The regional education authority equips vocational schools for a course in flying and programming drones. We are tendering for a training quadcopter with propeller guards, flown indoors by beginners.

1. Volume is 1,500 a year, delivered ready to fly. The price is at most 600 euros each, battery included.
2. It is stored ready to fly in lockers of 400 x 400 mm, 200 mm high.
3. It weighs at most 1 kg ready to fly, and carries a further 150 g of teaching payload.
4. Loaded, it has at least twice its weight in thrust. It hovers for 5 minutes with a fifth of the charge left.
5. The schools' chargers take four-cell lithium polymer packs, 14.8 V.
6. When a flat wall touches it from any side, with the craft level or leaning 25 degrees, the wall stays at least 20 mm from the blades. A bump at 1 m/s does no damage.
7. It survives a landing on one corner at five times its loaded weight, and a level drop of 0.5 m onto a hard floor.
8. The course software runs on a Raspberry Pi 4 B (85 x 56 mm, holes on 58 x 49 mm, 5 V, up to 3 A). Its network and USB sockets stay within reach.
9. It finds its place from floor markers, without satellites. The downward view is clear over a cone of 80 degrees.
10. The pilot gets a live forward picture. The view tilts by hand from level to at least 25 degrees up.
11. Coloured lights show its state to every side.
12. The instructor can stop all motors from the transmitter. One connector isolates the battery.
13. Propellers, motors, guards and feet are changed in class with hand tools, without soldering.

The maker should be a light-engineering firm with its own sheet, machining, printing and assembly work, and with regular suppliers of mouldings, castings, circuit boards, coatings and catalogue parts.

**Design reasoning**

**What the lift and the landings ask**

I plan 850 g for the craft, but size it at 1,055 g: the parts add up to about 905 g, and the payload is 150 g. That weighs 10.3 N, so each rotor hovers at 2.6 N. At full thrust a rotor gives 9 N, and four give 36 N. A landing on one corner at five times the weight puts about 52 N on one foot. A bump at 1 m/s brings 0.5 × 1.055 × 1² = 0.53 J.

**Propellers that fit the locker**

The locker sets the propeller. With 5 inch (127 mm) propellers and motors 233 mm apart on the diagonal, the guard measures 356 mm across. Six inch propellers with the same gaps would need about 407 mm. Four inch ones would fit, but hover power rises by 127/102 = 1.25 and flight time falls to about 5.0 minutes, which leaves nothing for an ageing pack.

For 2.6 N a rotor takes 0.12 × 2.6 / 9 = 0.035 N m at about 13,400 rpm, or 49 W at the shaft. At 80% efficiency four take 16.5 A, and computer, lamps and radio add about 1.5 A. I count on 18 A in all. A 2,300 mAh pack then gives 2.3 × 0.8 × 60 / 18 = 6.1 minutes.

The motor is a bought 2306 outrunner, 2,400 rpm/V, rated at 0.044 N m. Full thrust takes 0.12 N m, which at 0.004 N m/A is 30 A for seconds, the rating of the speed controller. The 9 N pull on the shaft is small for its two 4 x 9 x 4 mm ball bearings.

**Arms that stay flat under thrust**

A plain arm of 2 mm plate, 18 mm wide at the waist, is strong enough but too soft. Under 9 N at 73.5 mm from its screws it would rise about 5 mm, with a modulus of 20 GPa, and tilt the rotor. So a 2 mm rib stands on edge under each pair of arms. At 12 mm deep it is 2 × 12³/12 = 288 mm⁴ against the arm's 12 mm⁴, 24 times as stiff.

Each rib ends in a hook that closes over the arm at 146 mm from the middle. The arm drops over the hook, slides 16 mm inward and is bolted to the centre deck. The two ribs are halved into each other where they cross, and this is the weakest section: 8.9 mm deep, 26.4 mm³. One foot at 52 N gives 52 × 116 / 26.4 = 228 MPa, before the slot's 0.8 mm corners concentrate the stress. The plate breaks at about 340 MPa, or at most 77 N on the foot.

The price decides the material. Carbon plate would be stiffer and lighter, but costs several times as much as black G10 glass laminate. I choose G10. Carbon of the same thickness could follow later, so the computer's bare pins stay 4.5 mm below the ribs, as if the ribs conducted.

**A bumper in two tiers**

The guard follows each propeller at a radius of 91 mm, with concave links between corners. A wall stops 95.5 − 63.5 = 32 mm from the blade tips. One tier below the blades would be lighter, but with the craft leaning 25 degrees into a wall the gap shrinks to 32 cos 25° − 26 sin 25° = 18 mm. A second tier above the blades touches first. Twelve bought nylon posts, 40 mm long, part the two.

Each tier is made of flat polycarbonate strips, 9 x 2 mm, which bend in a crash where acrylic would crack. They lap at the posts, so a beginner's crash costs one strip and not a whole ring.

**Feet that can be sacrificed**

Legs cut in one with the ribs would save screws, but a broken foot would then mean stripping the frame. Instead, two polycarbonate plates clasp the rib at each corner, with a silicone pad between them at the toe. Two M3 screws hold a leg to the rib, and a third holds its pad. The toe stands almost under the motor.

**Room for two cameras and a computer**

The battery lies on top, held by a strap. Below, it would take 28 mm of leg height and crowd the cameras. The power board and, on rubber dampers, the flight controller sit between centre deck and top deck.

A polycarbonate deck hangs below the frame on four 17 mm standoffs. It carries the computer, a downward camera, a laser rangefinder for height, and a lamp ring 170 mm across. The ring is open over 44 degrees at the nose, which leaves about 60 mm for the network and USB sockets.

The downward camera sits 55 mm behind the middle, so that the piloting camera stays out of its view. The piloting camera hangs in an aluminium bracket with an arc slot for 30 degrees of tilt. The lower screws clamp it: 50 N × 0.2 × 7 mm = 70 N mm, against about 1 N mm from a 12 g camera. It hangs 56 mm ahead of the middle, from a G10 plate on two standoffs beside the computer. At 7 mm the computer would hide the upper half of the picture at full tilt. Here the lens stays about 5 mm ahead of the sockets and 15 mm below the board, so that plugs still go in.

**Flat parts, no moulds**

Four moulds for leg, arcs and link, at perhaps 10,000 euros each, would add 27 euros to each craft of the first year. Laser-cut sheet needs none, though the cut browns the edges of polycarbonate. The G10 plates are routed, with inside radii of at least 0.8 mm and corner reliefs where a square edge has to seat. Motors, propellers, speed controllers, guard posts and screws are catalogue parts.

**Wires**

The pack feeds the power board through one XT60 plug, which is the isolator. Flight controller, computer and lamps each have their own 5 V converter, so a short in the lamps leaves the craft flying. The motor supply has no fuse, because one that opened would drop the craft. A single keyed plug carries the computer's wires, apart from the camera's ribbon. The motors plug in at the arms.

**Order of building and mending**

Ribs, deck, arms and motors come first, then the power board with its heavy leads already soldered. The lower deck is built and wired on the bench and hung as a unit. Flight controller, legs, guard, top deck, propellers and battery follow. A motor comes off with four screws from below, its plug and a cable tie. A broken rib means taking most of the frame apart.

**Check against the brief**

- Price: not costed. G10, flat parts without moulds and catalogue posts serve it. Parts and work have to be costed against the 600 euros before we tender, and the authority has still to be asked whether that must cover transmitter and screen.
- Locker: met, at 356 x 356 mm and about 171 mm high over the battery leads; the longer legs must keep it below 200 mm.
- Mass: about 905 g in the model, 55 g over my plan. Whether the thicker ribs and longer legs fit into the 95 g left below 1 kg has still to be checked. The 150 g payload is included in every load above, but it has no fixing of its own and must be tied to the lower deck.
- Thrust: met, 36 / 10.3 = 3.5 times the loaded weight. Hover: 6.1 minutes by calculation, to be tested.
- Battery: met, four cells at 14.8 V.
- Wall gap: met, 32 mm level and 32 cos 25° + 14 sin 25° = 35 mm leaning, against 20 mm. The 1 m/s bump is to be tested.
- Corner landing: not shown. The 228 MPa at the rib's weakest section leaves out the notch there, and 340 / 228 = 1.5 times as much breaks it. The thicker ribs have to be sized with the notch counted in. Sideways load on the legs is to be tested.
- Level drop: missed. At 80 N a foot the ribs flex by 80 × 116³ / (3 × 20,000 × 288) = 7 mm, which takes up only 4 × 80 × 0.007 / 2 = 1.1 J of the 5.2 J, so the piloting camera strikes the floor. The ribs are at risk too: 80 N is already past the 77 N on a foot at which one breaks. Soft feet push back harder the further they give, so with these ribs they need at least 2 × 5.2 / (4 × 77) = 0.034 m of travel, while the 29 mm of height left in the locker and the 4 mm under the camera's plug give only 33 mm. So the craft needs thicker ribs as well as longer legs with soft feet; their sizes have to be worked out and drop-tested, with the feet outside the downward view.
- Computer and its sockets: met. The deck has the 58 x 49 mm holes, the converter is laid out for 4 A against 3 A, and the sockets, 51 mm wide together, face the 60 mm opening.
- Downward view: met with the present legs. The nearest fixed obstacle, a rear foot, lies atan(70/51) = 54 degrees off the axis, so the clear cone is about 108 degrees. Finding its place from the markers is to be tested with the course software.
- Forward view: tilt met, with 30 degrees; a usable picture at full tilt is not shown. The lens stays ahead of the computer, which is so kept out of the picture. The guard's upper clear strip and the turning blades still cross its upper part. At full tilt the lower strip, about 30 degrees up from the lens, crosses its middle: the front link must move unless trial flights show that pilots see enough past it.
- Lights: met by layout, as the lamps face outward and the widest gap is 44 degrees, which the lamps beside it cover by shining about 60 degrees to each side.
- Motor stop and isolator: met, given a transmitter with a switch for the stop. Transmitter and video screen are not part of this design and have to be bought with it.
- Repairs: met for the four items named, provided that spare motors come with their plugs fitted. A speed controller needs soldering.

Three weak spots remain. The guard keeps walls off the blades, but it is open to fingers. Each craft needs a printed warning, which is not in the model yet, and rules for the class: it flies inside a net with everyone outside, the motor stop is on before anyone goes in, and the propellers come off for work under power at the bench. The authority has still to say whether its schools have such nets; until then this hazard stays open. The thicker ribs and the longer legs with soft feet are not yet in the model that follows, and both hold up its release. The piloting camera clears the floor by only 7 mm, and the plug on its back by about 4 mm at full tilt. Motor currents would disturb a compass, so indoors the heading comes from the floor markers.

design.py (build123d, millimetres) builds the pieces and their assembly, and ends with product, the parts list, where each made piece names the folder of its shop programs. Its other words: bodies: what moves as one, the first standing still; joins: how the copies of a body hold; joints: a tree, each at 0 in the pose drawn; holds_by: the pair that keeps a setting, or hand, or load; stops: copies that meet at the end of a range; order: each copy with the way it comes from, and how far; show: about six seconds of the product at work; yearly: how many are made in a year; spec: the ratings, loads, sizes and flows of such a product; drives: what moves each axis; tools: tool points with their payload; balances: it walks, flies, swims or balances; harnesses: wires and cables with their ends, holds and runs, cut to length. Part 1 of 2:

FILE: design.py
"""+y is forward."""

import math

from build123d import *


# Sheet and holes
CARBON = "G10 laminate"
SHEET = 2
ROUTED_PLAY, CUT_PLAY = 0.2, 0.3
SLOT = SHEET + ROUTED_PLAY
M2_CLEAR, M25_CLEAR, M3_CLEAR = 2.2, 2.7, 3.2
ROUTED_R = 0.8
RELIEF_INSET = 0.5
HEX_AF, NUT_H, LOCKNUT_H = 5.5, 2.4, 4

# Heights above the floor
TOE_Z = 5
RIB_Z, RIB_H = 65, 12
ARM_Z = RIB_Z + RIB_H
ARM_TOP = ARM_Z + SHEET
DECK_Z = ARM_Z - SHEET

# Places along an arm, from the middle of the craft
ARM_ANGLES = (45, 135, 225, 315)
CORNERS = ("front right", "front left", "rear left", "rear right")
QUADRANTS = ((1, 1), (-1, 1), (-1, -1), (1, -1))
SENSES = (1, -1, 1, -1)  # 1: anticlockwise from above
MOTOR_R = 116.5
ARM_ROOT, ARM_SHOULDER, ARM_WAIST = 38, 48, (54, 94)
ARM_ROOT_W, ARM_W, ARM_PAD_W, ARM_NECK_W, ARM_TIP_W = 28, 18, 32, 16, 11
ARM_SCREWS = [(43, -9.5), (43, 9.5)]
TIP_SCREW_R = 168
HOOK_HEEL, HOOK_THROAT, HOOK_TIP, HOOK_H = 138, 146, 161, 7
JAW_TIP = 152
TAB_R, TAB_L = 32, 6
HUMP_FOOT, HUMP_TOP, HUMP_H = 10, 7, 5  # the ribs rise through the deck where they are halved
KEEL_FLAT, KEEL_END, KEEL_H = 27, 34, 4  # leaves about 9 mm of rib at the nut pockets and the halving slot
HALVING_Y, HALVING_OVERCUT = (RIB_H - SHEET + HUMP_H - KEEL_H) / 2, 0.6

# Centre deck and board stack
DECK_R, DECK_HALF, DECK_LOBE_W = 49, 37, 34
DECK_EYE_D = 22
DECK_BAY = (20, 21)  # cable bay in each side: its floor from the middle, its width
STACK_PITCH = 30.5  # standard flight controller pattern
STACK_R = STACK_PITCH / math.sqrt(2)
STACK_HOLES = [(sx * STACK_PITCH / 2, sy * STACK_PITCH / 2) for sx, sy in QUADRANTS]
NUT_POCKET, NUT_SHOULDER = (5.7, 3.1), 1.6
STACK_STANDOFF, DAMPER_H, DAMPER_D, STUD = 6, 7, 6, 6
BOARD_T, BOARD_CORNER = 1.6, 3
POWER_BOARD, FLIGHT_BOARD = (38, 52), (38, 38)
HEAVY_PADS, MEDIUM_PADS = (7.2, 3), (6, 2.15)  # pitch and hole of a pair of wire pads
BATTERY_PADS = (0, -22.8)
ESC_PADS = [(sx * 11.7, sy * 23) for sx, sy in QUADRANTS]
LOOM_SOCKET, LOOM_PINS, LOOM_PITCH, LOOM_HOLE = (-13.4, 0), 8, 2.5, 0.95  # JST EH
MOTOR_SOCKETS = [(sx * 8.3, sy * 15.5) for sx, sy in QUADRANTS]
POWER_SOCKET, RADIO_SOCKET, SERIAL_SOCKET, COMPASS_SOCKET = (15.5, 4.5), (15.5, -6.3), (-15.5, -4), (-15.5, 6.3)
POWER_Z = ARM_Z + STACK_STANDOFF
DAMPER_Z = POWER_Z + BOARD_T + STACK_STANDOFF
FLIGHT_Z = DAMPER_Z + DAMPER_H

# Centre posts, top deck and battery
POST_D, POST_L, POST_THREAD, POST_DRILL, POST_CORE, POST_CHAMFER = 5, 40, 7.5, 10, 2.5, 0.3
CENTRE_POSTS = [(19, 30), (-19, 30), (-24.5, -16), (24.5, -16)]
TOP_Z = ARM_Z + POST_L
TOP_HALF, TOP_CHAMFER = 36, 13
LEAD_SLOT, LEAD_BAR = (16, 2), 3  # for the tie of the power lead
BATTERY_PAD, HEAD_NOTCH = (68, 33, 3), (7, 7, 2.5)
PAD_WINDOW, PAD_WINDOW_PITCH = (26, 18, 3), 31
BATTERY_Z = TOP_Z + 3 * SHEET
CELL_L, CELL_W, CELL_T, CELLS = 100, 34, 7, 4
BATTERY_H = CELLS * CELL_T
BATTERY_NOSE, BATTERY_TAPE = 8, 13
STRAP_W, STRAP_T, STRAP_SLOT = 20, 1.5, (22, 3)
BUCKLE, BUCKLE_WALL, BUCKLE_Z = (26, 14), 1.4, BATTERY_Z + 11
RECEIVER, RECEIVER_Y = (30, 12, 7), -25

# Legs: distance from the middle of the craft, height above the floor
TOE_R, TOE_D, PAD_D = 116, 7.6, 2 * TOE_Z
LEG_SCREWS = [(90, 70), (139, 69)]
LEG_IN, LEG_OUT, LEG_STEP, LEG_TOP = 85, 151, 141, ARM_Z - CUT_PLAY
LEG_NOTCH = (26, 6)
LEG_BACK, LEG_BELLY = (143, 32), (115.5, 40)  # a point on each of the claw's two arcs
LEG_WINDOW = [(112, 63), (142, 63), (139, 43), (130, 24), (124.5, 45)]

# Guard
GUARD_R, GUARD_W, GUARD_SPAN = 91, 9, 66
LINK_SAG = 12
GUARD_POST = 40
SIDE_POST = (Vector(MOTOR_R, 0) + Vector(GUARD_R, 0).rotate(Axis.Z, GUARD_SPAN)).rotate(Axis.Z, ARM_ANGLES[0])

# Motor 2306: heights from its mounting face
MOTOR_HOLES = [(Vector(pitch / 2, 0).rotate(Axis.Z, angle)) for pitch, angle in ((16, 45), (19, 135), (16, 225), (19, 315))]  # standard 16 x 19 cross
MOTOR_RELIEF = 8
BELL_D, CAP_D, MOTOR_H = 28.4, 28.8, 19
BASE_T, BASE_RIM, COLUMN_D, COLUMN_H = 3.4, 4.6, 11, 14
RING_Z, RING_H, RING_BORE = 5, 8, 26.6
STATOR_D, STATOR_H, STATOR_Z, TEETH, TOOTH_W, YOKE_D = 23, 6, 6, 12, 1.8, 13.6
MAGNETS, MAGNET_H, AIR_GAP = 14, 7, 0.2
BEARING_BORE, BEARING_RACE, BEARING_D, BEARING_W = 4, 5.6, 9, 4  # bearing 684
BEARING_ZS = (1.6, COLUMN_H - BEARING_W)
SHIM_T, CLIP_T, CLIP_GROOVE = 0.2, 0.6, 3.2
CLIP_Z = BEARING_ZS[0] - SHIM_T - CLIP_T
SHAFT_D, SHAFT_TOP = 5, 34

# Propeller 5 x 3.2 inch, three blades: 2.6 N at 13,000 rpm, 9 N and 0.12 N m at 25,000
PROP_D, BLADES = 127, 3
HUB_D, HUB_H, HUB_BORE, HUB_DRAFT = 13.4, 8.5, 5.05, 1  # fits the standard M5 shaft
HUB_POCKET_R, HUB_POCKET_W, HUB_POCKET_H = 4.6, 1.5, 5.5
BLADE_CAMBER, TRAILING_EDGE = 0.04, 0.3
# NACA four-digit section: share of the chord behind the nose, share of the greatest thickness
AEROFOIL = [(0.025, 0.44), (0.1, 0.78), (0.3, 1), (0.5, 0.88), (0.75, 0.53), (1, 0)]
# radius, leading edge and trailing edge in plan, height of the chord's middle, blade angle, thickness
BLADE_ROWS = [(5.6, 3.0, -3.0, 4.2, 30, 2.6), (13, 5.0, -5.0, 4.2, 28, 2.0), (22, 7.0, -7.5, 4.3, 24, 1.8), (32, 7.5, -8.5, 4.4, 20, 1.7),
              (42, 6.5, -8.0, 4.6, 17, 1.4), (52, 4.0, -7.0, 4.9, 14, 1.1), (59, 1.0, -6.0, 5.2, 12, 0.8), (PROP_D / 2 - 0.2, -2.5, -5.0, 5.4, 11, 0.5)]
PROP_ANGLES = (150, 20, 195, 345)

# Speed controller and motor plug, along the arm
ESC_R, ESC_L, ESC_W, ESC_H = 39, 27, 12.6, 5
MR30_W, MR30_H, MR30_SOCKET_L, MR30_PLUG_L = 11.7, 5.5, 13, 9
MR30_R = ESC_R + ESC_L
TIE_W, TIE_T, TIE_HEAD = 2.5, 1, (4.6, 4.6, 3.6)
ESC_TIE_R, PLUG_TIE_R = 57, 82

# Mounting deck and LED ring. The deck hangs on the side screw of each arm, under its nut.
HANGER_L = 17
HANGER = Vector(ARM_SCREWS[0]).rotate(Axis.Z, ARM_ANGLES[0])
HANGERS = [(sx * HANGER.X, sy * HANGER.Y) for sx, sy in QUADRANTS]
MOUNT_TOP = DECK_Z - LOCKNUT_H - HANGER_L
MOUNT_Z = MOUNT_TOP - SHEET
RING_R, RIM_R, RIM_SHORT = 85, 75, 3  # degrees by which each end of the rim stops short of the hoop's
CROSSBAR_W, MOUNT_SPOKE_W, MOUNT_RAIL_W, RAIL_GAP, NAV_SPOKE_W = 13, 8, 10, 2, 28
STRIP_T, STRIP_H, LED_PITCH = 4, 12, 4.9  # degrees from lamp to lamp
STRIP_START, END_CAP_SPAN, END_CAP_WALL = 237, 11, 0.5
PORT_GAP, LONG_LEDS, SHORT_LEDS = 44, 39, 21  # the ring is open at the nose, in front of the computer's sockets
HOOP_START, HOOP_SPAN = 90 + PORT_GAP / 2, 360 - PORT_GAP
HOOP_R, HOOP_T = RING_R - STRIP_T, 1
HOOP_NOTCHES, HOOP_NOTCH_SPAN = (8, 83, 158, 233, 308), 5  # from the hoop's start
RING_TIES = (24, 52, 128, 156, 212, 242, 322)

# Computer and navigation sensors, inside the ring
PI_SIZE, PI_T, PI_PATTERN, PI_MARGIN, PI_PAD_D = (85, 56), 1.4, (58, 49), 3.5, 6  # Raspberry Pi 4 B
PI_X, PI_BACK = -3, -16
PI_Z = MOUNT_Z - PI_T
PI_HOLES = [(PI_X + sx * PI_PATTERN[1] / 2, PI_BACK + PI_MARGIN + k * PI_PATTERN[0]) for sx in (1, -1) for k in (0, 1)]
HEADER_AT, PIN_PITCH, HEADER_H, KEY_PIN = (-PI_PATTERN[1] / 2, PI_MARGIN + PI_PATTERN[0] / 2), 2.54, 2.5, 7
RIBBON_AT, RIBBON_SOCKET = (16.5, 46), (21, 4, 5.5)
NAV_CAMERA_AT, NAV_BOARD, NAV_SPACER_H = (PI_X + RIBBON_AT[0], -55), (25, 24, 1), 7
NAV_HOLES = [(sx * 10.5, y) for sx in (1, -1) for y in (0, -12.5)]
RANGER_AT, RANGER_BOARD, RANGER_LOBE = (-47.5, 34), (13, 22, 1.4), (17, 23)  # its beam passes ahead of the hanging leads
RANGER_HOLES = [(0, -7.5), (0, 7.5)]
LENS_PORT_D, RANGER_PORT = 13, (11, 9, 1)

# Piloting camera
FPV_Y, FPV_POST_L = 56, 16  # the lens stays ahead of the computer's sockets, also at full tilt
FPV_POSTS_AT = [(PI_X + side * 34, 43) for side in (1, -1)]  # on the deck's rails, beside the computer
FPV_PLATE_EDGE = 4.5
FPV_PLATE_Z = MOUNT_Z - FPV_POST_L - SHEET
FPV_W, FPV_DEPTH, FPV_Z = 22, 14, 18  # standard mini camera case, 7 mm above the floor
FPV_BACK = FPV_Y - FPV_DEPTH / 2
FPV_PIVOT, FPV_SCREW_PITCH, FPV_TILT, FPV_THREAD = 2.5, 7, 30, 5
FPV_SCREW_ZS = (FPV_PIVOT, FPV_PIVOT - FPV_SCREW_PITCH)
FPV_SOCKET, FPV_CASE_SCREWS, FPV_COVER = (-4, 7.5), [(7.5, 7.5), (-7.5, -7.5)], 3
BRACKET_T, BRACKET_W, BRACKET_BEND_R, BRACKET_PLAY = 1, 13, 1, CUT_PLAY
BRACKET_SCREW_X, BRACKET_HOLE_D = 5.5, 2.4
VIDEO_AT, VIDEO_BOX, VIDEO_CAN = (-67, 0), (22, 26, 9), (18, 20)

# Plugs: width, thickness, length
XT60, XT60_MALE_L, XT60_FEMALE_L, XT60_SHEATH_L = (15.5, 8.2), 15, 7, 6
SERVO_PLUG, RED_PLUG = (8, 3, 13), (6.4, 4, 14)
MENU_TAIL = 4  # lead between the menu plug and its tape
STRIP_PLUG, STRIP_SOCKET = (10, 6.5, 24), (10, 6.5, 10)  # JST SM, three poles
BALANCE_PLUG = (14.8, 4.2, 7.5)  # JST XH, five poles
PLUG_NOSE, PLUG_WALL, PLUG_GRIP = 6, 0.8, 0.04

ON_FLOOR = (Align.CENTER, Align.CENTER, Align.MIN)
HANGING = (Align.CENTER, Align.CENTER, Align.MAX)


def polar(radius, angle):
    return radius * math.cos(math.radians(angle)), radius * math.sin(math.radians(angle))


def nearest(shapes, *points):
    return [shapes.sort_by_distance(Vector(point))[0] for point in points]


def both_sides(half):
    """An outline that is symmetric about x, from its upper half."""
    return half + [(x, -y) for x, y in reversed(half) if y]


def outline(points, plane=Plane.XY):
    with BuildSketch(plane) as sketch:
        with BuildLine():
            Polyline(*points, close=True)
        make_face()
    return sketch.sketch


def sector(inner, outer, start, span):
    with BuildSketch() as sketch:
        with BuildLine():
            inside = CenterArc((0, 0), inner, start, span)
            outside = CenterArc((0, 0), outer, start, span)
            Line(inside @ 0, outside @ 0)
            Line(inside @ 1, outside @ 1)
        make_face()
    return sketch.sketch



def rib(slot_from_top):
    """A rib on edge: y is up. A hook at each end closes over the arm and the guard's spokes."""
    seat, jaw, hook = RIB_H - SHEET, RIB_H - 2 * SHEET - CUT_PLAY, RIB_H + SLOT
    step = DECK_R + 1
    tab_in, tab_out = TAB_R - TAB_L / 2, TAB_R + TAB_L / 2
    crown, nose = (HOOK_HEEL + 3, hook + HOOK_H), (HOOK_TIP, hook + 3)
    keel = [(0, -KEEL_H), (KEEL_FLAT, -KEEL_H), (KEEL_END, 0)]
    hump = [(HUMP_FOOT, seat), (HUMP_TOP, seat + HUMP_H), (0, seat + HUMP_H)]
    with BuildPart() as part:
        with BuildSketch() as sketch:
            add(outline([*keel, (JAW_TIP, 0), (JAW_TIP, jaw), (HOOK_THROAT, jaw), (HOOK_THROAT, hook), (HOOK_TIP, hook), nose, crown,
                         (HOOK_HEEL, hook + 1), (HOOK_HEEL, RIB_H), (step, RIB_H), (step, seat),
                         (tab_out, seat), (tab_out, RIB_H - ROUTED_PLAY), (tab_in, RIB_H - ROUTED_PLAY), (tab_in, seat), *hump]))
            fillet(nearest(sketch.vertices(), (JAW_TIP, 0), crown, *keel[1:]), 5)
            fillet(nearest(sketch.vertices(), nose, hump[1]), 2)
            fillet(nearest(sketch.vertices(), (HOOK_HEEL, RIB_H), (step, seat), hump[0]), ROUTED_R)
            with Locations((HOOK_THROAT + RELIEF_INSET, jaw + RELIEF_INSET), (HOOK_THROAT + RELIEF_INSET, hook - RELIEF_INSET),
                           (tab_in - RELIEF_INSET, seat + RELIEF_INSET), (tab_out + RELIEF_INSET, seat + RELIEF_INSET)):
                Circle(ROUTED_R, mode=Mode.SUBTRACT)
            # The cutter runs out sideways, so that the nut bears on the whole of both shoulders.
            with Locations((STACK_R, seat - NUT_SHOULDER)):
                RectangleRounded(*NUT_POCKET, ROUTED_R, align=(Align.CENTER, Align.MAX), mode=Mode.SUBTRACT)
                SlotOverall(NUT_POCKET[0] + 2 * ROUTED_R, 2 * ROUTED_R, align=(Align.CENTER, Align.MAX), mode=Mode.SUBTRACT)
                Rectangle(M3_CLEAR, 2 * SHEET, mode=Mode.SUBTRACT)
            with Locations(*[(r, z - RIB_Z) for r, z in LEG_SCREWS]):
                Circle(M3_CLEAR / 2, mode=Mode.SUBTRACT)
            mirror(about=Plane.YZ)
            with Locations((0, HALVING_Y + (RIB_H if slot_from_top else -RIB_H))):
                RectangleRounded(SLOT, 2 * (RIB_H + HALVING_OVERCUT), ROUTED_R, mode=Mode.SUBTRACT)
        extrude(amount=SHEET)
    return part.part


def make_lower_rib():
    return rib(slot_from_top=True)


def make_upper_rib():
    return rib(slot_from_top=False)


def make_centre_deck():
    with BuildPart() as part:
        with BuildSketch() as sketch:
            RegularPolygon(DECK_HALF, 8, major_radius=False, rotation=22.5)
            for angle in ARM_ANGLES[:2]:
                Rectangle(2 * DECK_R, DECK_LOBE_W, rotation=angle)
            with Locations((DECK_BAY[0] + DECK_HALF / 2, 0), (-DECK_BAY[0] - DECK_HALF / 2, 0)):
                Rectangle(DECK_HALF, DECK_BAY[1], mode=Mode.SUBTRACT)
            fillet([v for v in sketch.vertices() if abs(abs(v.X) - DECK_HALF) > 0.1], 4)
            fillet([v for v in sketch.vertices() if abs(abs(v.X) - DECK_HALF) < 0.1], 1.5)
            Circle(DECK_EYE_D / 2, mode=Mode.SUBTRACT)
            with PolarLocations(TAB_R, 4, ARM_ANGLES[0]):
                RectangleRounded(TAB_L + 2 * ROUTED_R, SLOT, ROUTED_R, mode=Mode.SUBTRACT)
            with PolarLocations(0, 4, ARM_ANGLES[0]), Locations(*ARM_SCREWS):
                Circle(M3_CLEAR / 2, mode=Mode.SUBTRACT)
            with Locations(*STACK_HOLES, *CENTRE_POSTS, *HANGERS):
                Circle(M3_CLEAR / 2, mode=Mode.SUBTRACT)
        extrude(amount=SHEET)
    return part.part


def make_arm():
    root = [(ARM_ROOT, ARM_ROOT_W / 2), (ARM_SHOULDER, ARM_ROOT_W / 2), (ARM_WAIST[0], ARM_W / 2)]
    pad = [(ARM_WAIST[1], ARM_W / 2), (MOTOR_R - 7, ARM_PAD_W / 2), (MOTOR_R + 7, ARM_PAD_W / 2), (HOOK_HEEL, ARM_NECK_W / 2)]
    with BuildPart() as part:
        with BuildSketch() as sketch:
            add(outline(both_sides(root + pad + [(TIP_SCREW_R, ARM_TIP_W / 2)])))
            fillet(nearest(sketch.vertices(), *both_sides(root)), 3)
            fillet(nearest(sketch.vertices(), *both_sides(pad)), 20)
            with Locations((TIP_SCREW_R, 0)):
                Circle(ARM_TIP_W / 2)
            # The slot passes the rib's hook; the arm then slides inward under it.
            with Locations((MOTOR_R, 0)):
                RectangleRounded(HOOK_THROAT + ROUTED_R - MOTOR_R, SLOT, ROUTED_R, align=(Align.MIN, Align.CENTER), mode=Mode.SUBTRACT)
                Circle(MOTOR_RELIEF / 2, mode=Mode.SUBTRACT)
                with Locations(*MOTOR_HOLES):
                    Circle(M3_CLEAR / 2, mode=Mode.SUBTRACT)
            with Locations(*ARM_SCREWS, (TIP_SCREW_R, 0)):
                Circle(M3_CLEAR / 2, mode=Mode.SUBTRACT)
        extrude(amount=SHEET)
    return part.part


# Legs

def make_leg_plate():
    """A claw with a window: x runs out along the arm, y is the height above the floor."""
    step_z = ARM_Z - 2 * SHEET - CUT_PLAY
    toe = Vector(TOE_R, TOE_Z)
    toe_out, toe_low, toe_in = (toe + polar(TOE_D / 2, angle) for angle in (-50, -130, 150))
    top = [(LEG_IN, RIB_Z + 1), (LEG_IN, LEG_TOP), (LEG_STEP, LEG_TOP), (LEG_STEP, step_z), (LEG_OUT, step_z)]
    with BuildPart() as part:
        with BuildSketch() as sketch:
            with BuildLine():
                Polyline(*top)
                ThreePointArc(top[-1], LEG_BACK, toe_out)
                ThreePointArc(toe_out, toe_low, toe_in)
                ThreePointArc(toe_in, LEG_BELLY, top[0])
            make_face()
            fillet(nearest(sketch.vertices(), *top), 1)
            with Locations((MOTOR_R, LEG_TOP)):
                RectangleRounded(LEG_NOTCH[0], 2 * LEG_NOTCH[1], 2, mode=Mode.SUBTRACT)
            with Locations(*LEG_SCREWS, toe):
                Circle(M3_CLEAR / 2, mode=Mode.SUBTRACT)
        extrude(amount=SHEET)
        with BuildSketch() as opening:
            with BuildLine():
                Line(*LEG_WINDOW[:2])
                ThreePointArc(*LEG_WINDOW[1:4])
                ThreePointArc(*LEG_WINDOW[3:], LEG_WINDOW[0])
            make_face()
            fillet(opening.vertices(), 2.5)
        extrude(amount=SHEET, mode=Mode.SUBTRACT)
    return part.part


def tube(outside, bore, height):
    with BuildPart() as part:
        with BuildSketch():
            Circle(outside / 2)
            Circle(bore / 2, mode=Mode.SUBTRACT)
        extrude(amount=height)
    return part.part


def make_foot_pad():
    return tube(PAD_D, M3_CLEAR, SHEET)


# Guard: a bumper that keeps walls off the blades; it is open to fingers. The arcs are drawn about their motor's axis.

def guard_arc(with_spoke):
    ends = [polar(GUARD_R, angle) for angle in (0, GUARD_SPAN)]
    fork = LEG_STEP + 1.5 - MOTOR_R
    with BuildPart() as part:
        with BuildSketch() as sketch:
            add(sector(GUARD_R - GUARD_W / 2, GUARD_R + GUARD_W / 2, 0, GUARD_SPAN))
            with Locations(*ends):
                Circle(GUARD_W / 2)
            if with_spoke:
                with Locations((fork, 0)):
                    Rectangle(GUARD_R - fork, GUARD_W, align=(Align.MIN, Align.CENTER))
                fillet(nearest(sketch.vertices(), (GUARD_R - GUARD_W / 2, GUARD_W / 2)), 6)
                fillet(nearest(sketch.vertices(), (fork, GUARD_W / 2), (fork, -GUARD_W / 2)), 1.5)
                # The forked end straddles the neck of the rib's hook.
                with Locations((HOOK_THROAT + CUT_PLAY - MOTOR_R, 0)):
                    Rectangle(GUARD_W, SHEET + CUT_PLAY, align=(Align.MAX, Align.CENTER), mode=Mode.SUBTRACT)
                with Locations((TIP_SCREW_R - MOTOR_R, 0)):
                    Circle(M3_CLEAR / 2, mode=Mode.SUBTRACT)
            with Locations(*ends):
                Circle(M3_CLEAR / 2, mode=Mode.SUBTRACT)
        extrude(amount=SHEET)
    return part.part


def make_lower_guard_arc():
    return guard_arc(with_spoke=True)


def make_upper_guard_arc():
    return guard_arc(with_spoke=False)


def make_guard_link():
    ends = [(-SIDE_POST.X, 0), (SIDE_POST.X, 0)]
    with BuildPart() as part:
        with BuildSketch():
            with BuildLine(mode=Mode.PRIVATE):
                middle = ThreePointArc(ends[0], (0, -LINK_SAG), ends[1])
            SlotArc(middle, GUARD_W)
            with Locations(*ends):
                Circle(M3_CLEAR / 2, mode=Mode.SUBTRACT)
        extrude(amount=SHEET)
    return part.part


# Top deck and battery

def make_centre_post():
    with BuildPart() as part:
        Cylinder(POST_D / 2, POST_L, align=ON_FLOOR)
        chamfer(part.edges().filter_by(GeomType.CIRCLE), POST_CHAMFER)
        with Locations(Plane.XY.offset(POST_L), Plane.YX):
            Cylinder(POST_CORE / 2, POST_DRILL, align=HANGING, mode=Mode.SUBTRACT)
            Cylinder(3 / 2, POST_THREAD, align=HANGING, mode=Mode.SUBTRACT)
    return part.part


def make_top_deck():
    with BuildPart() as part:
        with BuildSketch() as sketch:
            Rectangle(2 * TOP_HALF, 2 * TOP_HALF)
            chamfer(sketch.vertices(), TOP_CHAMFER)
            fillet(sketch.vertices(), 8)
            with GridLocations(0, CELL_W + STRAP_SLOT[1], 1, 2):
                RectangleRounded(*STRAP_SLOT, 0.9, mode=Mode.SUBTRACT)
            with Locations((0, LEAD_BAR + LEAD_SLOT[1] / 2 - TOP_HALF)):
                SlotOverall(*LEAD_SLOT, mode=Mode.SUBTRACT)
            with Locations(*CENTRE_POSTS):
                Circle(M3_CLEAR / 2, mode=Mode.SUBTRACT)
        extrude(amount=SHEET)
    return part.part


def battery_rest():
    """Holder and rubber pad lift the pack over the post screws, and leave their heads free for the key."""
    with BuildPart() as part:
        with BuildSketch():
            RectangleRounded(*BATTERY_PAD)
            with Locations(*CENTRE_POSTS[2:]):
                RectangleRounded(*HEAD_NOTCH, mode=Mode.SUBTRACT)
            with GridLocations(PAD_WINDOW_PITCH, 0, 2, 1):
                RectangleRounded(*PAD_WINDOW, mode=Mode.SUBTRACT)
        extrude(amount=SHEET)
    return part.part


def make_battery_holder():
    return battery_rest()


def make_battery_pad():
    return battery_rest()


def make_battery():
    middle = Plane.YZ.shift_origin((0, 0, BATTERY_H / 2))
    with BuildPart() as part:
        with BuildSketch(middle):
            with GridLocations(0, CELL_T, 1, CELLS):
                RectangleRounded(CELL_W, CELL_T, 2.5)
            Rectangle(CELL_W - 3, BATTERY_H - CELL_T)
        extrude(amount=CELL_L / 2, both=True)
        with BuildSketch(middle.offset(-CELL_L / 2)):
            RectangleRounded(CELL_W - 4, BATTERY_H - 2, 2.5)
        extrude(amount=-1.5, taper=40)
        with BuildSketch(middle.offset(CELL_L / 2)):
            RectangleRounded(CELL_W, BATTERY_H, 2.5)
        extrude(amount=-BATTERY_TAPE)
        with BuildSketch(middle.offset(CELL_L / 2)):
            RectangleRounded(CELL_W - 1, BATTERY_H - 1, 3)
        with BuildSketch(middle.offset(CELL_L / 2 + BATTERY_NOSE)):
            with Locations((0, -3)):
                RectangleRounded(CELL_W - 8, 12, 3)
        loft()
    return part.part


def make_battery_strap():
    """Runs round the pack and under the top deck; its hook-and-loop tail laps on top."""
    height = BATTERY_Z + BATTERY_H - TOP_Z
    with BuildPart() as part:
        with BuildSketch(Plane.YZ):
            with Locations((0, height / 2)):
                RectangleRounded(CELL_W + 2 * STRAP_T, height + 2 * STRAP_T, 2.5)
                Rectangle(CELL_W, height, mode=Mode.SUBTRACT)
            with Locations((0, height + STRAP_T + 0.8)):
                SlotOverall(CELL_W, 2 * STRAP_T)
        extrude(amount=STRAP_W / 2, both=True)
    return part.part


def make_strap_buckle():
    """A frame with a middle bar. Its two ends lie on the pack, and the strap runs between them."""
    with BuildPart() as part:
        with BuildSketch(Plane.XZ):
            RectangleRounded(*BUCKLE, 2.5)
            with GridLocations(0, BUCKLE[1] / 3, 1, 2):
                SlotOverall(STRAP_W - 1, STRAP_SLOT[1], mode=Mode.SUBTRACT)
        extrude(amount=STRAP_T + BUCKLE_WALL)
        Box(STRAP_W, 2 * STRAP_T, BUCKLE[1], mode=Mode.SUBTRACT)
    return part.part


# Motor

def make_motor_base():
    rim_in = RING_BORE / 2 - 0.8
    with BuildPart() as part:
        revolve(outline([(0, 0), (rim_in - 0.3, 0), (BELL_D / 2 - 0.4, BASE_T), (0, BASE_T)], Plane.XZ), Axis.Z)
        with BuildSketch():
            Circle(COLUMN_D / 2 + 1)
            for angle in (45, 135):
                Rectangle(CAP_D, 6, rotation=angle)
        extrude(amount=BASE_T, mode=Mode.INTERSECT)
        revolve(outline([(rim_in, BASE_T), (BELL_D / 2, BASE_T), (BELL_D / 2, BASE_RIM), (rim_in, BASE_RIM)], Plane.XZ), Axis.Z)
        Cylinder(COLUMN_D / 2 + 0.6, STATOR_Z, align=ON_FLOOR)
        Cylinder(COLUMN_D / 2, COLUMN_H, align=ON_FLOOR)
        Cylinder(BEARING_D / 2 - 0.6, COLUMN_H, align=ON_FLOOR, mode=Mode.SUBTRACT)
        Cylinder(BEARING_D / 2, BEARING_ZS[0] + BEARING_W, align=ON_FLOOR, mode=Mode.SUBTRACT)
        with Locations((0, 0, BEARING_ZS[1])):
            Cylinder(BEARING_D / 2, BEARING_W, align=ON_FLOOR, mode=Mode.SUBTRACT)
        with Locations(*MOTOR_HOLES):
            Cylinder(3 / 2, BASE_T, align=ON_FLOOR, mode=Mode.SUBTRACT)
    return part.part


def make_stator_stack():
    with BuildPart() as part:
        with BuildSketch():
            Circle(STATOR_D / 2)
            Circle(STATOR_D / 2 - 0.7, mode=Mode.SUBTRACT)
            with PolarLocations(STATOR_D / 2, TEETH, 180 / TEETH):
                Rectangle(3, 1.4, mode=Mode.SUBTRACT)
            with PolarLocations(0, TEETH):
                Rectangle(STATOR_D / 2 - 0.4, TOOTH_W, align=(Align.MIN, Align.CENTER))
            Circle(YOKE_D / 2)
            Circle(COLUMN_D / 2, mode=Mode.SUBTRACT)
        extrude(amount=STATOR_H)
    return part.part


def make_stator_winding():
    """Twelve coils, linked under the stack."""
    inner, outer, head = YOKE_D / 2 + 0.2, STATOR_D / 2 - 1.1, 1.4
    with BuildPart() as coil:
        for radius, width in ((inner, 3.4), (outer, 4.8)):
            with BuildSketch(Plane.YZ.offset(radius)):
                RectangleRounded(width, STATOR_H + 2 * head, 1.4)
        loft()
        Box(STATOR_D, TOOTH_W, STATOR_H, mode=Mode.SUBTRACT)
    with BuildPart() as part:
        with Locations((0, 0, STATOR_H / 2)), PolarLocations(0, TEETH):
            add(coil.part)
        with BuildSketch(Plane.XY.offset(-head - 0.3)):
            Circle(inner + 1.4)
            Circle(inner + 0.5, mode=Mode.SUBTRACT)
        extrude(amount=0.9)
    return part.part


def make_bell_cap():
    low, wall = RING_Z + RING_H, RING_BORE / 2 - 0.7
    spigot = RING_Z + (RING_H + MAGNET_H) / 2
    with BuildPart() as part:
        revolve(outline([(SHAFT_D / 2, COLUMN_H + 0.6), (4.5, COLUMN_H + 0.6), (4.5, 17), (wall, 16), (wall, spigot), (RING_BORE / 2, spigot),
                         (RING_BORE / 2, low), (CAP_D / 2, low), (CAP_D / 2, 16.8), (CAP_D / 2 - 0.8, 17.6),
                         (HUB_D / 2, MOTOR_H - 0.5), (HUB_D / 2, MOTOR_H), (SHAFT_D / 2, MOTOR_H)], Plane.XZ), Axis.Z)
        with BuildSketch(Plane.XY.offset(COLUMN_H)):
            with PolarLocations(9.7, 6, 30):
                SlotOverall(7, 4.4, rotation=90)
        extrude(amount=MOTOR_H, mode=Mode.SUBTRACT)
        with BuildSketch(*[Plane.YZ.rotated((0, 0, angle)) for angle in (0, 60, 120)]):
            with Locations((0, low + 1.9)):
                SlotOverall(7, 1.8)
        extrude(amount=CAP_D, both=True, mode=Mode.SUBTRACT)
    return part.part


def make_flux_ring():
    return tube(BELL_D, RING_BORE, RING_H)


def make_magnet():
    with BuildPart() as part:
        extrude(sector(STATOR_D / 2 + AIR_GAP, RING_BORE / 2, -10, 20), MAGNET_H, dir=(0, 0, 1))
    return part.part


def make_motor_shaft():
    journal, groove = BEARING_BORE / 2, CLIP_GROOVE / 2
    with BuildPart() as part:
        revolve(outline([(0, 0), (journal, 0), (journal, CLIP_Z), (groove, CLIP_Z), (groove, CLIP_Z + CLIP_T + 0.05), (journal, CLIP_Z + CLIP_T + 0.05),
                         (journal, COLUMN_H), (SHAFT_D / 2, COLUMN_H), (SHAFT_D / 2, SHAFT_TOP - 0.5), (SHAFT_D / 2 - 0.5, SHAFT_TOP), (0, SHAFT_TOP)], Plane.XZ), Axis.Z)
    return part.part


def make_shaft_clip():
    with BuildPart() as part:
        with BuildSketch():
            Circle(3.5)
            Circle(CLIP_GROOVE / 2, mode=Mode.SUBTRACT)
            add(outline([(0, 0), (4, -4), (4, 4)]), mode=Mode.SUBTRACT)
        extrude(amount=CLIP_T)
    return part.part


# Propeller

def camber_point(row, sense, behind):
    """On the mean line of a blade section, that share of the chord behind its nose."""
    _, lead, trail, height, angle, _ = row
    chord = lead - trail
    rise = (0.5 - behind) * math.tan(math.radians(angle)) + 4 * BLADE_CAMBER * behind * (1 - behind)
    return Vector(sense * (lead - behind * chord), height + rise * chord)


def propeller(sense):
    with BuildPart() as blade:
        for row in BLADE_ROWS:
            back, face = ([camber_point(row, sense, behind) + (0, side * (share * row[-1] + behind * TRAILING_EDGE) / 2) for behind, share in AEROFOIL] for side in (1, -1))
            steps = [math.sqrt(behind) for behind, _ in AEROFOIL]
            with BuildSketch(Plane.YZ.offset(row[0])):
                with BuildLine():
                    add(Edge.make_spline([*back[::-1], camber_point(row, sense, 0), *face], parameters=[-step for step in steps[::-1]] + [0] + steps))
                    Line(back[-1], face[-1])
                make_face()
        loft()
    slope = math.tan(math.radians(HUB_DRAFT))
    inner, outer, lean = HUB_POCKET_R - HUB_POCKET_W / 2, HUB_POCKET_R + HUB_POCKET_W / 2, HUB_POCKET_H * slope
    with BuildPart() as part:
        Cone(HUB_D / 2, HUB_D / 2 - HUB_H * slope, HUB_H, align=ON_FLOOR)
        with PolarLocations(0, BLADES):
            add(blade.part)
        Cylinder(HUB_BORE / 2, HUB_H, align=ON_FLOOR, mode=Mode.SUBTRACT)
        for k in range(BLADES):
            plane = Plane.XZ.rotated((0, 0, 25 + k * 360 / BLADES))
            revolve(outline([(inner, 0), (outer, 0), (outer - lean, HUB_POCKET_H), (inner + lean, HUB_POCKET_H)], plane), Axis.Z, 70, mode=Mode.SUBTRACT)
    return part.part


def make_propeller_ccw():
    return propeller(1)


def make_propeller_cw():
    return propeller(-1)


# Boards and modules

def stack_board(size):
    with BuildPart() as part:
        with BuildSketch():
            RectangleRounded(*size, BOARD_CORNER)
            with Locations(*STACK_HOLES):
                Circle(M3_CLEAR / 2, mode=Mode.SUBTRACT)
        extrude(amount=BOARD_T)
    return part.part


def make_power_board():
    with BuildPart() as part:
        add(stack_board(POWER_BOARD))
        for places, (pitch, hole) in (([BATTERY_PADS], HEAVY_PADS), (ESC_PADS, MEDIUM_PADS)):
            with Locations(*places), GridLocations(pitch, 0, 2, 1):
                Hole(hole / 2)
        with Locations(LOOM_SOCKET), GridLocations(0, LOOM_PITCH, 1, LOOM_PINS):
            Hole(LOOM_HOLE / 2)
    return part.part


def make_flight_controller():
    return stack_board(FLIGHT_BOARD)


def make_speed_controller():
    """Six transistors below; processor, gate driver and capacitors above."""
    with BuildPart() as part:
        with Locations((ESC_L / 2, 0, 0)), GridLocations(7, 6, 3, 2):
            Box(6, 5, 1.2, align=ON_FLOOR)
        with BuildSketch(Plane.YZ):
            with Locations((0, 2.3)):
                RectangleRounded(ESC_W, 2.2, 0.6)
        extrude(amount=ESC_L)
        with BuildSketch(Plane.XY.offset(ESC_H)):
            with Locations((ESC_TIE_R - ESC_R, 0)), GridLocations(0, 6.5, 1, 2):
                Rectangle(5, 5)
            with Locations((8, 0)), GridLocations(2.6, 7, 4, 2):
                Rectangle(1.6, 3.2)
        extrude(amount=-2)
    return part.part


def make_receiver():
    with BuildPart() as part:
        Box(*RECEIVER, align=HANGING)
        fillet(part.edges().filter_by(Axis.X), 1.5)
        with Locations((7, 0, -RECEIVER[2])):
            Cylinder(1.5, 0.6, align=HANGING)  # bind button
    return part.part


def header_pin(pin):
    return Vector(HEADER_AT) + Vector(pin % 2 - 0.5, (pin - 1) // 2 - 9.5) * PIN_PITCH


def make_computer():
    """Raspberry Pi 4 B; the origin is the middle of the edge with the memory card. One header pin is clipped off to key the loom's housing."""
    length, width = PI_SIZE
    # x, y, width, length, height
    ports = [(19, 78.7, 13.2, 17.5, 16), (1, 78.7, 13.2, 17.5, 16), (-17.8, 76.8, 16, 21.3, 13.5)]
    side_ports = [(25.5, 11.2, 7.4, 9, 3.2), (26.5, 26, 5, 6.5, 3), (26.5, 39.5, 5, 6.5, 3)]
    parts = [(-4.5, 29.3, 15, 15, 2.4), (-4.5, 45, 15, 10, 1.1), (-14, 12, 13, 10.5, 1.6), (4, 59, 8, 8, 1), (-10, 59, 6, 6, 1),
             (22.5, 54, 14, 7, 6), (*RIBBON_AT, *RIBBON_SOCKET), (0, 4, *RIBBON_SOCKET)]
    with BuildPart() as part:
        with BuildSketch():
            RectangleRounded(width, length, 3, align=(Align.CENTER, Align.MIN))
            with Locations(*[(x - PI_X, y - PI_BACK) for x, y in PI_HOLES]):
                Circle(M25_CLEAR / 2, mode=Mode.SUBTRACT)
        extrude(amount=PI_T)
        for x, y, *size in ports + side_ports + parts:
            with Locations((x, y, PI_T)):
                Box(*size, align=ON_FLOOR)
        with Locations(*[(x, length, PI_T + z) for x, *_ in ports[:2] for z in (4, 12)]):
            Box(12, 16, 5, mode=Mode.SUBTRACT)
            with Locations((0, -3.5, 1)):
                Box(11, 10, 1.8)
        with Locations((ports[2][0], length, PI_T + 6.5)):
            Box(12, 24, 9, mode=Mode.SUBTRACT)
        for x, y, deep, wide, high in side_ports:
            with Locations((x + 1, y, PI_T + high / 2)):
                Box(deep, wide - 0.6, high - 0.6, mode=Mode.SUBTRACT)
        with Locations((*HEADER_AT, PI_T)):
            Box(2 * PIN_PITCH, 20 * PIN_PITCH, HEADER_H, align=ON_FLOOR)
        with Locations(*[header_pin(pin) + (0, 0, PI_T) for pin in range(1, 41) if pin != KEY_PIN]):
            Box(0.6, 0.6, HEADER_H + 6, align=ON_FLOOR)
        with Locations((0, 5, 0)):
            Box(12, 15, 1.4, align=HANGING)
    return part.part


def make_navigation_camera():
    """The lens looks down from the origin."""
    with BuildPart() as part:
        with BuildSketch():
            with Locations((0, -2.5)):
                RectangleRounded(*NAV_BOARD[:2], 2)
            with Locations(*NAV_HOLES):
                Circle(M2_CLEAR / 2, mode=Mode.SUBTRACT)
        extrude(amount=NAV_BOARD[2])
        Box(14, 14, 4, align=HANGING)
        Cylinder(6, NAV_SPACER_H + SHEET, align=HANGING)
        with Locations((0, 0, -NAV_SPACER_H - SHEET)):
            Cone(5, 3, 1, align=ON_FLOOR, mode=Mode.SUBTRACT)
        with Locations((0, 6.5, NAV_BOARD[2])):
            Box(20, 5, 2.4, align=ON_FLOOR)
    return part.part


def make_rangefinder():
    with BuildPart() as part:
        with BuildSketch():
            RectangleRounded(*RANGER_BOARD[:2], 2)
            with Locations(*RANGER_HOLES):
                Circle(M25_CLEAR / 2, mode=Mode.SUBTRACT)
        extrude(amount=RANGER_BOARD[2])
        Box(2.5, 4.9, 1.6, align=HANGING)
    return part.part


def make_video_transmitter():
    """Taped under the deck: shield can, board, channel button and display."""
    width, length, height = VIDEO_BOX
    with BuildPart() as part:
        Box(*VIDEO_CAN, height - 1.6, align=HANGING)
        with BuildSketch(Plane.XY.offset(-height)):
            RectangleRounded(width, length, 1.5)
        extrude(amount=1.6)
        with Locations((-4, -6, -height)):
            Box(7, 10, 2.5, align=HANGING)
        with Locations((5, 7, -height)):
            Cylinder(1.8, 2, align=HANGING)
    return part.part


# Mounting deck and LED ring

def make_mounting_deck():
    """A rim for the LED hoop, on spokes from the four hangers. The loose leads drop through its open rear left quarter."""
    rail_x, rail_end = PI_SIZE[1] / 2 + RAIL_GAP, PI_HOLES[1][1] + PI_PAD_D / 2
    with BuildPart() as part:
        with BuildSketch(mode=Mode.PRIVATE) as windows:
            Circle(RIM_R)
            with Locations((0, -HANGER.Y)):
                Rectangle(2 * RING_R, MOUNT_SPOKE_W, mode=Mode.SUBTRACT)
                SlotCenterToCenter(2 * HANGER.X, CROSSBAR_W, mode=Mode.SUBTRACT)
            with Locations((NAV_CAMERA_AT[0], -HANGER.Y)):
                Rectangle(NAV_SPOKE_W, RING_R, align=(Align.CENTER, Align.MAX), mode=Mode.SUBTRACT)
            for side, outward in ((1, Align.MIN), (-1, Align.MAX)):
                with Locations((PI_X + side * rail_x, HANGER.Y - MOUNT_SPOKE_W / 2)):
                    Rectangle(RING_R, MOUNT_SPOKE_W, align=(outward, Align.MIN), mode=Mode.SUBTRACT)
                    Rectangle(MOUNT_RAIL_W, rail_end - HANGER.Y + MOUNT_SPOKE_W / 2, align=(outward, Align.MIN), mode=Mode.SUBTRACT)
            with Locations(RANGER_AT):
                Rectangle(*RANGER_LOBE, mode=Mode.SUBTRACT)
            with Locations(VIDEO_AT):
                Rectangle(*VIDEO_CAN, mode=Mode.SUBTRACT)
            fillet(windows.vertices(), 1.2)
        with BuildSketch():
            Circle(RIM_R)
            add(sector(RIM_R, HOOP_R - HOOP_T, HOOP_START + RIM_SHORT, HOOP_SPAN - 2 * RIM_SHORT))
            add(windows.sketch, mode=Mode.SUBTRACT)
            for x, y in PI_HOLES:
                root = (x, -HANGER.Y) if y < 0 else (PI_X + math.copysign(rail_x + MOUNT_RAIL_W / 2, x), y)
                SlotCenterPoint((Vector(root) + (x, y)) / 2, (x, y), PI_PAD_D)
            for angle in HOOP_NOTCHES:
                add(sector(HOOP_R - HOOP_T, HOOP_R, HOOP_START + angle - HOOP_NOTCH_SPAN / 2 + 0.2, HOOP_NOTCH_SPAN - 0.4))
        extrude(amount=SHEET)
        with BuildSketch():
            with Locations(*HANGERS, *FPV_POSTS_AT):
                Circle(M3_CLEAR / 2)
            with Locations(*PI_HOLES):
                Circle(M25_CLEAR / 2)
            with Locations(NAV_CAMERA_AT):
                Circle(LENS_PORT_D / 2)
                with Locations(*NAV_HOLES):
                    Circle(M2_CLEAR / 2)
            with Locations(RANGER_AT):
                RectangleRounded(*RANGER_PORT)
                with Locations(*RANGER_HOLES):
                    Circle(M25_CLEAR / 2)
        extrude(amount=SHEET, mode=Mode.SUBTRACT)
    return part.part


def make_led_hoop():
    """It wraps round the deck's rim, and its notches sit on the rim's five tabs."""
    with BuildPart() as part:
        extrude(sector(HOOP_R - HOOP_T, HOOP_R, 0, HOOP_SPAN), STRIP_H, dir=(0, 0, 1))
        for angle in HOOP_NOTCHES:
            extrude(sector(RIM_R, RING_R, angle - HOOP_NOTCH_SPAN / 2, HOOP_NOTCH_SPAN), SHEET, dir=(0, 0, 1), mode=Mode.SUBTRACT)
    return part.part


def led_strip(lamps):
    """Square lamps with round windows, each with its capacitor above it."""
    span = lamps * LED_PITCH
    with BuildPart() as part:
        with BuildSketch(Plane.XZ):
            with Locations((HOOP_R, 0)):
                RectangleRounded(STRIP_T - 0.8, STRIP_H, 1, align=(Align.MIN, Align.MIN))
        revolve(axis=Axis.Z, revolution_arc=span)
        with Locations((0, 0, STRIP_H / 2)), PolarLocations(RING_R - 0.85, lamps, LED_PITCH / 2, span):
            Box(1.6, 5, 5)
            with Locations((0, 0, 4.2)):
                Box(0.9, 2, 1)
            with Locations(Plane.YZ.offset(0.5)):
                Cylinder(2, 1, align=ON_FLOOR, mode=Mode.SUBTRACT)
    return part.part


def make_led_strip():
    return led_strip(LONG_LEDS)


def make_short_led_strip():
    return led_strip(SHORT_LEDS)


def make_strip_end_cap():
    """A boot over the strip's three leads."""
    with BuildPart() as part:
        for wall, mode in ((0, Mode.ADD), (END_CAP_WALL, Mode.SUBTRACT)):
            for angle, height in ((0, STRIP_H), (-END_CAP_SPAN / 2, STRIP_H - 1), (-END_CAP_SPAN, STRIP_H - 4)):
                with BuildSketch(Plane.XZ.rotated((0, 0, angle))):
                    with Locations((HOOP_R + 0.05 + wall, STRIP_H / 2)):
                        RectangleRounded(STRIP_T + 1 - 2 * wall, height - 2 * wall, 1.2 - wall, align=(Align.MIN, Align.CENTER))
            loft(mode=mode)
    return part.part


# Piloting camera

def make_camera_plate():
    """It spans the two standoffs and reaches forward between them; the origin lies over the camera."""
    posts = [(x, y - FPV_Y) for x, y in FPV_POSTS_AT]
    right, left, nose = posts[0][0] + FPV_PLATE_EDGE, posts[1][0] - FPV_PLATE_EDGE, BRACKET_SCREW_X + FPV_PLATE_EDGE
    rear, shoulder = posts[0][1] - FPV_PLATE_EDGE, posts[0][1] + FPV_PLATE_EDGE
    with BuildPart() as part:
        with BuildSketch() as sketch:
            add(outline([(left, rear), (right, rear), (right, shoulder), (nose, FPV_PLATE_EDGE), (-nose, FPV_PLATE_EDGE), (left, shoulder)]))
            fillet(sketch.vertices(), 3)
            with Locations(*posts):
                Circle(M3_CLEAR / 2, mode=Mode.SUBTRACT)
            with GridLocations(2 * BRACKET_SCREW_X, 0, 2, 1):
                Circle(M2_CLEAR / 2, mode=Mode.SUBTRACT)
        extrude(amount=SHEET)
    return part.part


BRACKET_HALF = (FPV_W + BRACKET_PLAY) / 2 + BRACKET_T
BRACKET_PIVOT = FPV_PLATE_Z - FPV_Z - FPV_PIVOT  # below its top face
BRACKET_DROP, BRACKET_END_R = BRACKET_PIVOT + FPV_SCREW_PITCH + 3.5, 4


def cheek_holes():
    """The pivot, and under it the arc slot in which the clamp screw sets the camera's tilt; x is forward."""
    with BuildSketch() as sketch:
        Circle(BRACKET_HOLE_D / 2)
        with BuildLine(mode=Mode.PRIVATE):
            swing = CenterArc((0, 0), FPV_SCREW_PITCH, -90, FPV_TILT)
        SlotArc(swing, BRACKET_HOLE_D)
    return sketch.sketch

def make_camera_bracket():
    with BuildPart() as part:
        with BuildSketch(Plane.XZ):
            RectangleRounded(2 * BRACKET_HALF, 2 * BRACKET_DROP, BRACKET_BEND_R + BRACKET_T, align=(Align.CENTER, Align.MAX))
            with Locations((0, -BRACKET_T)):
                RectangleRounded(2 * (BRACKET_HALF - BRACKET_T), 2 * BRACKET_DROP, BRACKET_BEND_R, align=(Align.CENTER, Align.MAX), mode=Mode.SUBTRACT)
        extrude(amount=BRACKET_W / 2, both=True)
        with BuildSketch(Plane.YZ):
            RectangleRounded(BRACKET_W, 2 * BRACKET_DROP, BRACKET_END_R)
            with Locations((0, -BRACKET_PIVOT)):
                add(cheek_holes(), mode=Mode.SUBTRACT)
        extrude(amount=FPV_W, both=True, mode=Mode.INTERSECT)
        with GridLocations(2 * BRACKET_SCREW_X, 0, 2, 1):
            Hole(M2_CLEAR / 2)
    return part.part


def make_piloting_camera():
    front, back = Plane.ZX.offset(FPV_DEPTH / 2), Plane.XZ.offset(FPV_DEPTH / 2)
    with BuildPart() as part:
        Box(FPV_W, FPV_DEPTH, FPV_W)
        fillet(part.edges().filter_by(Axis.Y), 2)
        chamfer(part.faces().filter_by(Axis.Y).edges(), 0.5)
        with BuildSketch(back.offset(-FPV_COVER)):
            Rectangle(FPV_W, FPV_W)
            RectangleRounded(FPV_W - 0.6, FPV_W - 0.6, 1.7, mode=Mode.SUBTRACT)
        extrude(amount=0.3, mode=Mode.SUBTRACT)  # seam of the back cover
        with Locations(front):
            Cylinder(8, 4, align=ON_FLOOR)
            Cylinder(6, 10, align=ON_FLOOR)
        with Locations(front.offset(15)):
            Cylinder(7, 5, align=HANGING)
            Cone(4, 6, 1, align=HANGING, mode=Mode.SUBTRACT)
        with BuildSketch(back):
            with Locations(FPV_SOCKET):
                Rectangle(10, 3.6)
            with Locations(*FPV_CASE_SCREWS):
                Circle(1.8)
                Circle(1.4, mode=Mode.SUBTRACT)
                add(cross_recess(1.8))
        extrude(amount=-1, mode=Mode.SUBTRACT)
        with BuildSketch(Plane.YZ.offset(FPV_W / 2), Plane.YZ.offset(-FPV_W / 2)):
            with Locations(*[(0, z) for z in FPV_SCREW_ZS]):
                Circle(2 / 2)
        extrude(amount=FPV_THREAD, both=True, mode=Mode.SUBTRACT)
    return part.part


# Plugs: the mating face lies on z = 0 and the wires leave along +z

def mr30(length, nose):
    with BuildPart() as part:
        with BuildSketch():
            RectangleRounded(MR30_W, MR30_H, 2)
        extrude(amount=length)
        chamfer(part.faces().sort_by(Axis.Z)[-1].edges(), 0.6)
        with BuildSketch():
            SlotOverall(*nose_size(MR30_W, MR30_H, nose))
        extrude(amount=PLUG_NOSE, both=True, mode=nose)
    return part.part


def nose_size(width, thickness, nose):
    """nose: Mode.ADD for the half that enters, Mode.SUBTRACT for the half that takes it."""
    return [side - 2 * PLUG_WALL + PLUG_GRIP * (nose == Mode.ADD) for side in (width, thickness)]


def xt60(length, nose=None, taper=0):
    with BuildPart() as part:
        with BuildSketch() as sketch:
            Rectangle(*XT60)
            chamfer(sketch.vertices().group_by(Axis.X)[-1], 2.4)
        extrude(amount=length, taper=taper)
        if nose:
            with BuildSketch():
                SlotOverall(*nose_size(*XT60, nose))
            extrude(amount=PLUG_NOSE, both=True, mode=nose)
            with Locations((0, 0, length - 3)), GridLocations(0, XT60[1], 1, 2):
                Box(9, 0.6, 3, mode=Mode.SUBTRACT)  # finger grips
    return part.part


def crimp_housing(width, thickness, length, nose=None):
    with BuildPart() as part:
        Box(width, thickness, length, align=ON_FLOOR)
        chamfer(part.edges().filter_by(Axis.Z), 0.5)
        with Locations(Plane.XZ.offset(thickness / 2)), Locations((0, length / 3)), GridLocations(PIN_PITCH, 0, int(width / PIN_PITCH), 1):
            Box(1.5, 3, 1, mode=Mode.SUBTRACT)
        if nose:
            Box(*nose_size(width, thickness, nose), 2 * PLUG_NOSE, mode=nose)
    return part.part


# Ties and fasteners

def cable_tie(points, head_at):
    """A tie drawn tight round a convex outline in the yz plane."""
    with BuildPart() as part:
        with BuildSketch(Plane.YZ):
            add(outline(points))
            offset(amount=TIE_T)
        extrude(amount=TIE_W / 2, both=True)
        with Locations((0, *head_at)):
            Box(*TIE_HEAD)
        extrude(outline(points, Plane.YZ), TIE_HEAD[0], both=True, mode=Mode.SUBTRACT)
    return part.part


def arm_tie(width, height):
    half = [(SHEET / 2, -RIB_H - SHEET), (ARM_W / 2, -SHEET), (ARM_W / 2, 0), (width / 2, height)]
    return cable_tie(half + [(-y, z) for y, z in reversed(half)], (ARM_W / 2 + 0.6, height - 1.4))


def make_ring_tie():
    return cable_tie([(RIM_R - RING_R, 0), (0, 0), (0, STRIP_H - 1), (-1, STRIP_H), (-STRIP_T - HOOP_T, STRIP_H), (RIM_R - RING_R, SHEET)], (-2, -2))


def standoff(length, thread_depth, stud=0):
    with BuildPart() as part:
        with BuildSketch():
            RegularPolygon(HEX_AF / 2, 6, major_radius=False)
        extrude(amount=length)
        with Locations((0, 0, length)):
            Cylinder(3 / 2, thread_depth, align=HANGING, mode=Mode.SUBTRACT)
        if stud:
            Cylinder(3 / 2, stud, align=HANGING)
        else:
            Cylinder(3 / 2, thread_depth, align=ON_FLOOR, mode=Mode.SUBTRACT)
    return part.part


def make_damper():
    """A rubber bobbin with an M3 stud at each end."""
    waist = DAMPER_D / 2 - 0.6
    with BuildPart() as part:
        revolve(outline([(0, -4), (1.5, -4), (1.5, 0), (DAMPER_D / 2, 0), (DAMPER_D / 2, 2), (waist, DAMPER_H / 2), (DAMPER_D / 2, DAMPER_H - 2),
                         (DAMPER_D / 2, DAMPER_H), (1.5, DAMPER_H), (1.5, DAMPER_H + STUD), (0, DAMPER_H + STUD)], Plane.XZ), Axis.Z)
    return part.part


def screw(d, length, head_d, head_h, key, button):
    with BuildPart() as part:
        with BuildSketch(Plane.XZ):
            with BuildLine():
                rim, crown = ((head_d / 2, 0.25), (0.65 * key, head_h)) if button else ((head_d / 2, 0.9 * head_h), (head_d / 2 - 0.1 * head_h, head_h))
                Polyline(crown, (0, head_h), (0, -length), (0.38 * d, -length), (d / 2, 0.12 * d - length), (d / 2, 0), (head_d / 2, 0), rim)
                RadiusArc(crown, rim, 0.6 * head_d if button else 0.1 * head_h)
            make_face()
        revolve(axis=Axis.Z)
        with BuildSketch(Plane.XY.offset(head_h)):
            RegularPolygon(key / 2, 6, major_radius=False)
        extrude(amount=-0.55 * head_h, mode=Mode.SUBTRACT)
    return part.part


def cross_recess(size):
    with BuildSketch() as sketch:
        for angle in (0, 90):
            Rectangle(size, size / 4, rotation=angle)
    return sketch.sketch


def pan_screw(d, length):
    head_h = 0.8 * d
    with BuildPart() as part:
        Cylinder(d, head_h, align=ON_FLOOR)
        fillet(part.edges().sort_by(Axis.Z)[-1], head_h / 2)
        Cylinder(d / 2, length, align=HANGING)
        chamfer(part.edges().sort_by(Axis.Z)[0], 0.12 * d)
        with BuildSketch(Plane.XY.offset(head_h)):
            add(cross_recess(d))
        extrude(amount=-0.6 * head_h, mode=Mode.SUBTRACT)
    return part.part


def nut(d, flats, height, collar=0):
    corner, ease = flats / math.sqrt(3) + 0.05, 0.06 * flats
    top = [(0.47 * flats, height), (0.47 * flats, height + 0.6 * collar), (0.4 * flats, height + collar)] if collar else []
    with BuildPart() as part:
        revolve(outline([(d / 2, 0), (0.49 * flats, 0), (corner, ease), (corner, height - ease), (0.49 * flats, height), *top, (d / 2, height + collar)], Plane.XZ), Axis.Z)
        with BuildSketch():
            RegularPolygon(flats / 2, 6, major_radius=False)
        extrude(amount=height + collar, mode=Mode.INTERSECT)
    return part.part


# Places

FLIP = Rot(180, 0, 0)
ON_EDGE = Rot(90, 0, 0)
ARMS = [Rot(0, 0, angle) for angle in ARM_ANGLES]
MOTORS = [arm * Pos(MOTOR_R, 0, ARM_TOP) for arm in ARMS]
PROPS = [motor * Pos(0, 0, MOTOR_H) * Rot(0, 0, turn - angle) for motor, turn, angle in zip(MOTORS, PROP_ANGLES, ARM_ANGLES)]
GUARD_POSTS = [arm * Pos(MOTOR_R, 0, ARM_Z) * Rot(0, 0, angle) * Pos(GUARD_R, 0) for arm in ARMS for angle in (-GUARD_SPAN, 0, GUARD_SPAN)]
LEG_BOLTS = [arm * Pos(r, 0, z) * Rot(90 * sense, 0, 0) for arm, sense in zip(ARMS, SENSES) for r, z in (*LEG_SCREWS, (TOE_R, TOE_Z))]
COMPUTER = Pos(PI_X, PI_BACK, PI_Z)
MODULE_BOLTS = [Pos(x, y, PI_Z) for x, y in PI_HOLES] + [Pos(*RANGER_AT, MOUNT_Z) * Pos(x, y) for x, y in RANGER_HOLES]
NAV_BOLTS = [Pos(*NAV_CAMERA_AT) * Pos(x, y) for x, y in NAV_HOLES]
FPV_POSTS = [Pos(x, y) for x, y in FPV_POSTS_AT]
BRACKET_BOLTS = [Pos(side * BRACKET_SCREW_X, FPV_Y) for side in (1, -1)]
MOTOR_PLUGS = [arm * Plane.YZ.offset(MR30_R + MR30_SOCKET_L).location * Pos(0, ARM_TOP + MR30_H / 2) for arm in ARMS]
# Plugs that hang on their leads; the balance plug lies against the pack, out of the blades' reach
BATTERY_JOINT = Plane((18, -26, 148), x_dir=(5, 0, -3), z_dir=(3, 3.5, 5)).location
BALANCE_JOINT = Plane((CELL_L / 2 - BATTERY_TAPE, (CELL_W + BALANCE_PLUG[1]) / 2, BATTERY_Z + 20), x_dir=(0, 0, 1), z_dir=(1, 0, 0)).location
STRIP_JOINT = Plane((-48, -48, 44), x_dir=(0, 1, 0), z_dir=(-2, 0, -1)).location
SPARE_JOINT = Plane((-52, -36, 17), x_dir=(1, 0, 0), z_dir=(0, 0, 1)).location
VIDEO_JOINT = Plane((-44, -28, 31), x_dir=(1, 0, 1), z_dir=(1, -3, -1)).location
# The menu plug is raised clear of the floor: it lies on the piloting camera's back, and passes between the bracket's cheeks
MENU_JOINT = Plane((FPV_W / 2 - 1, FPV_BACK - SERVO_PLUG[1] / 2, FPV_Z - (FPV_W - SERVO_PLUG[0]) / 2), x_dir=(0, 0, 1), z_dir=(-1, 0, 0)).location
# Each tier has two laps: the one against the posts, then the one under the screw heads.
LOWER_LAPS = (ARM_Z - SHEET, ARM_Z - 2 * SHEET)
UPPER_LAPS = (ARM_Z + GUARD_POST, ARM_Z + GUARD_POST + SHEET)


def arc_places(laps):
    """Two arcs at each corner, the second turned over; those that run to the nose and the tail lie against the posts."""
    return [place for k, arm in enumerate(ARMS) for place in (arm * Pos(MOTOR_R, 0, laps[k % 2]), arm * Pos(MOTOR_R, 0, laps[1 - k % 2] + SHEET) * FLIP)]


def link_places(laps):
    return [Rot(0, 0, 90 * k) * Pos(0, SIDE_POST.Y, laps[1 - k % 2]) for k in range(4)]


if __name__ == "__main__":
    arm_plate, leg_plate, foot_pad, centre_post = make_arm(), make_leg_plate(), make_foot_pad(), make_centre_post()
    lower_arc, upper_arc, link = make_lower_guard_arc(), make_upper_guard_arc(), make_guard_link()
    base, stack, winding, cap, flux_ring = make_motor_base(), make_stator_stack(), make_stator_winding(), make_bell_cap(), make_flux_ring()
    magnet, shaft, clip, shim = make_magnet(), make_motor_shaft(), make_shaft_clip(), tube(BEARING_RACE, BEARING_BORE, SHIM_T)
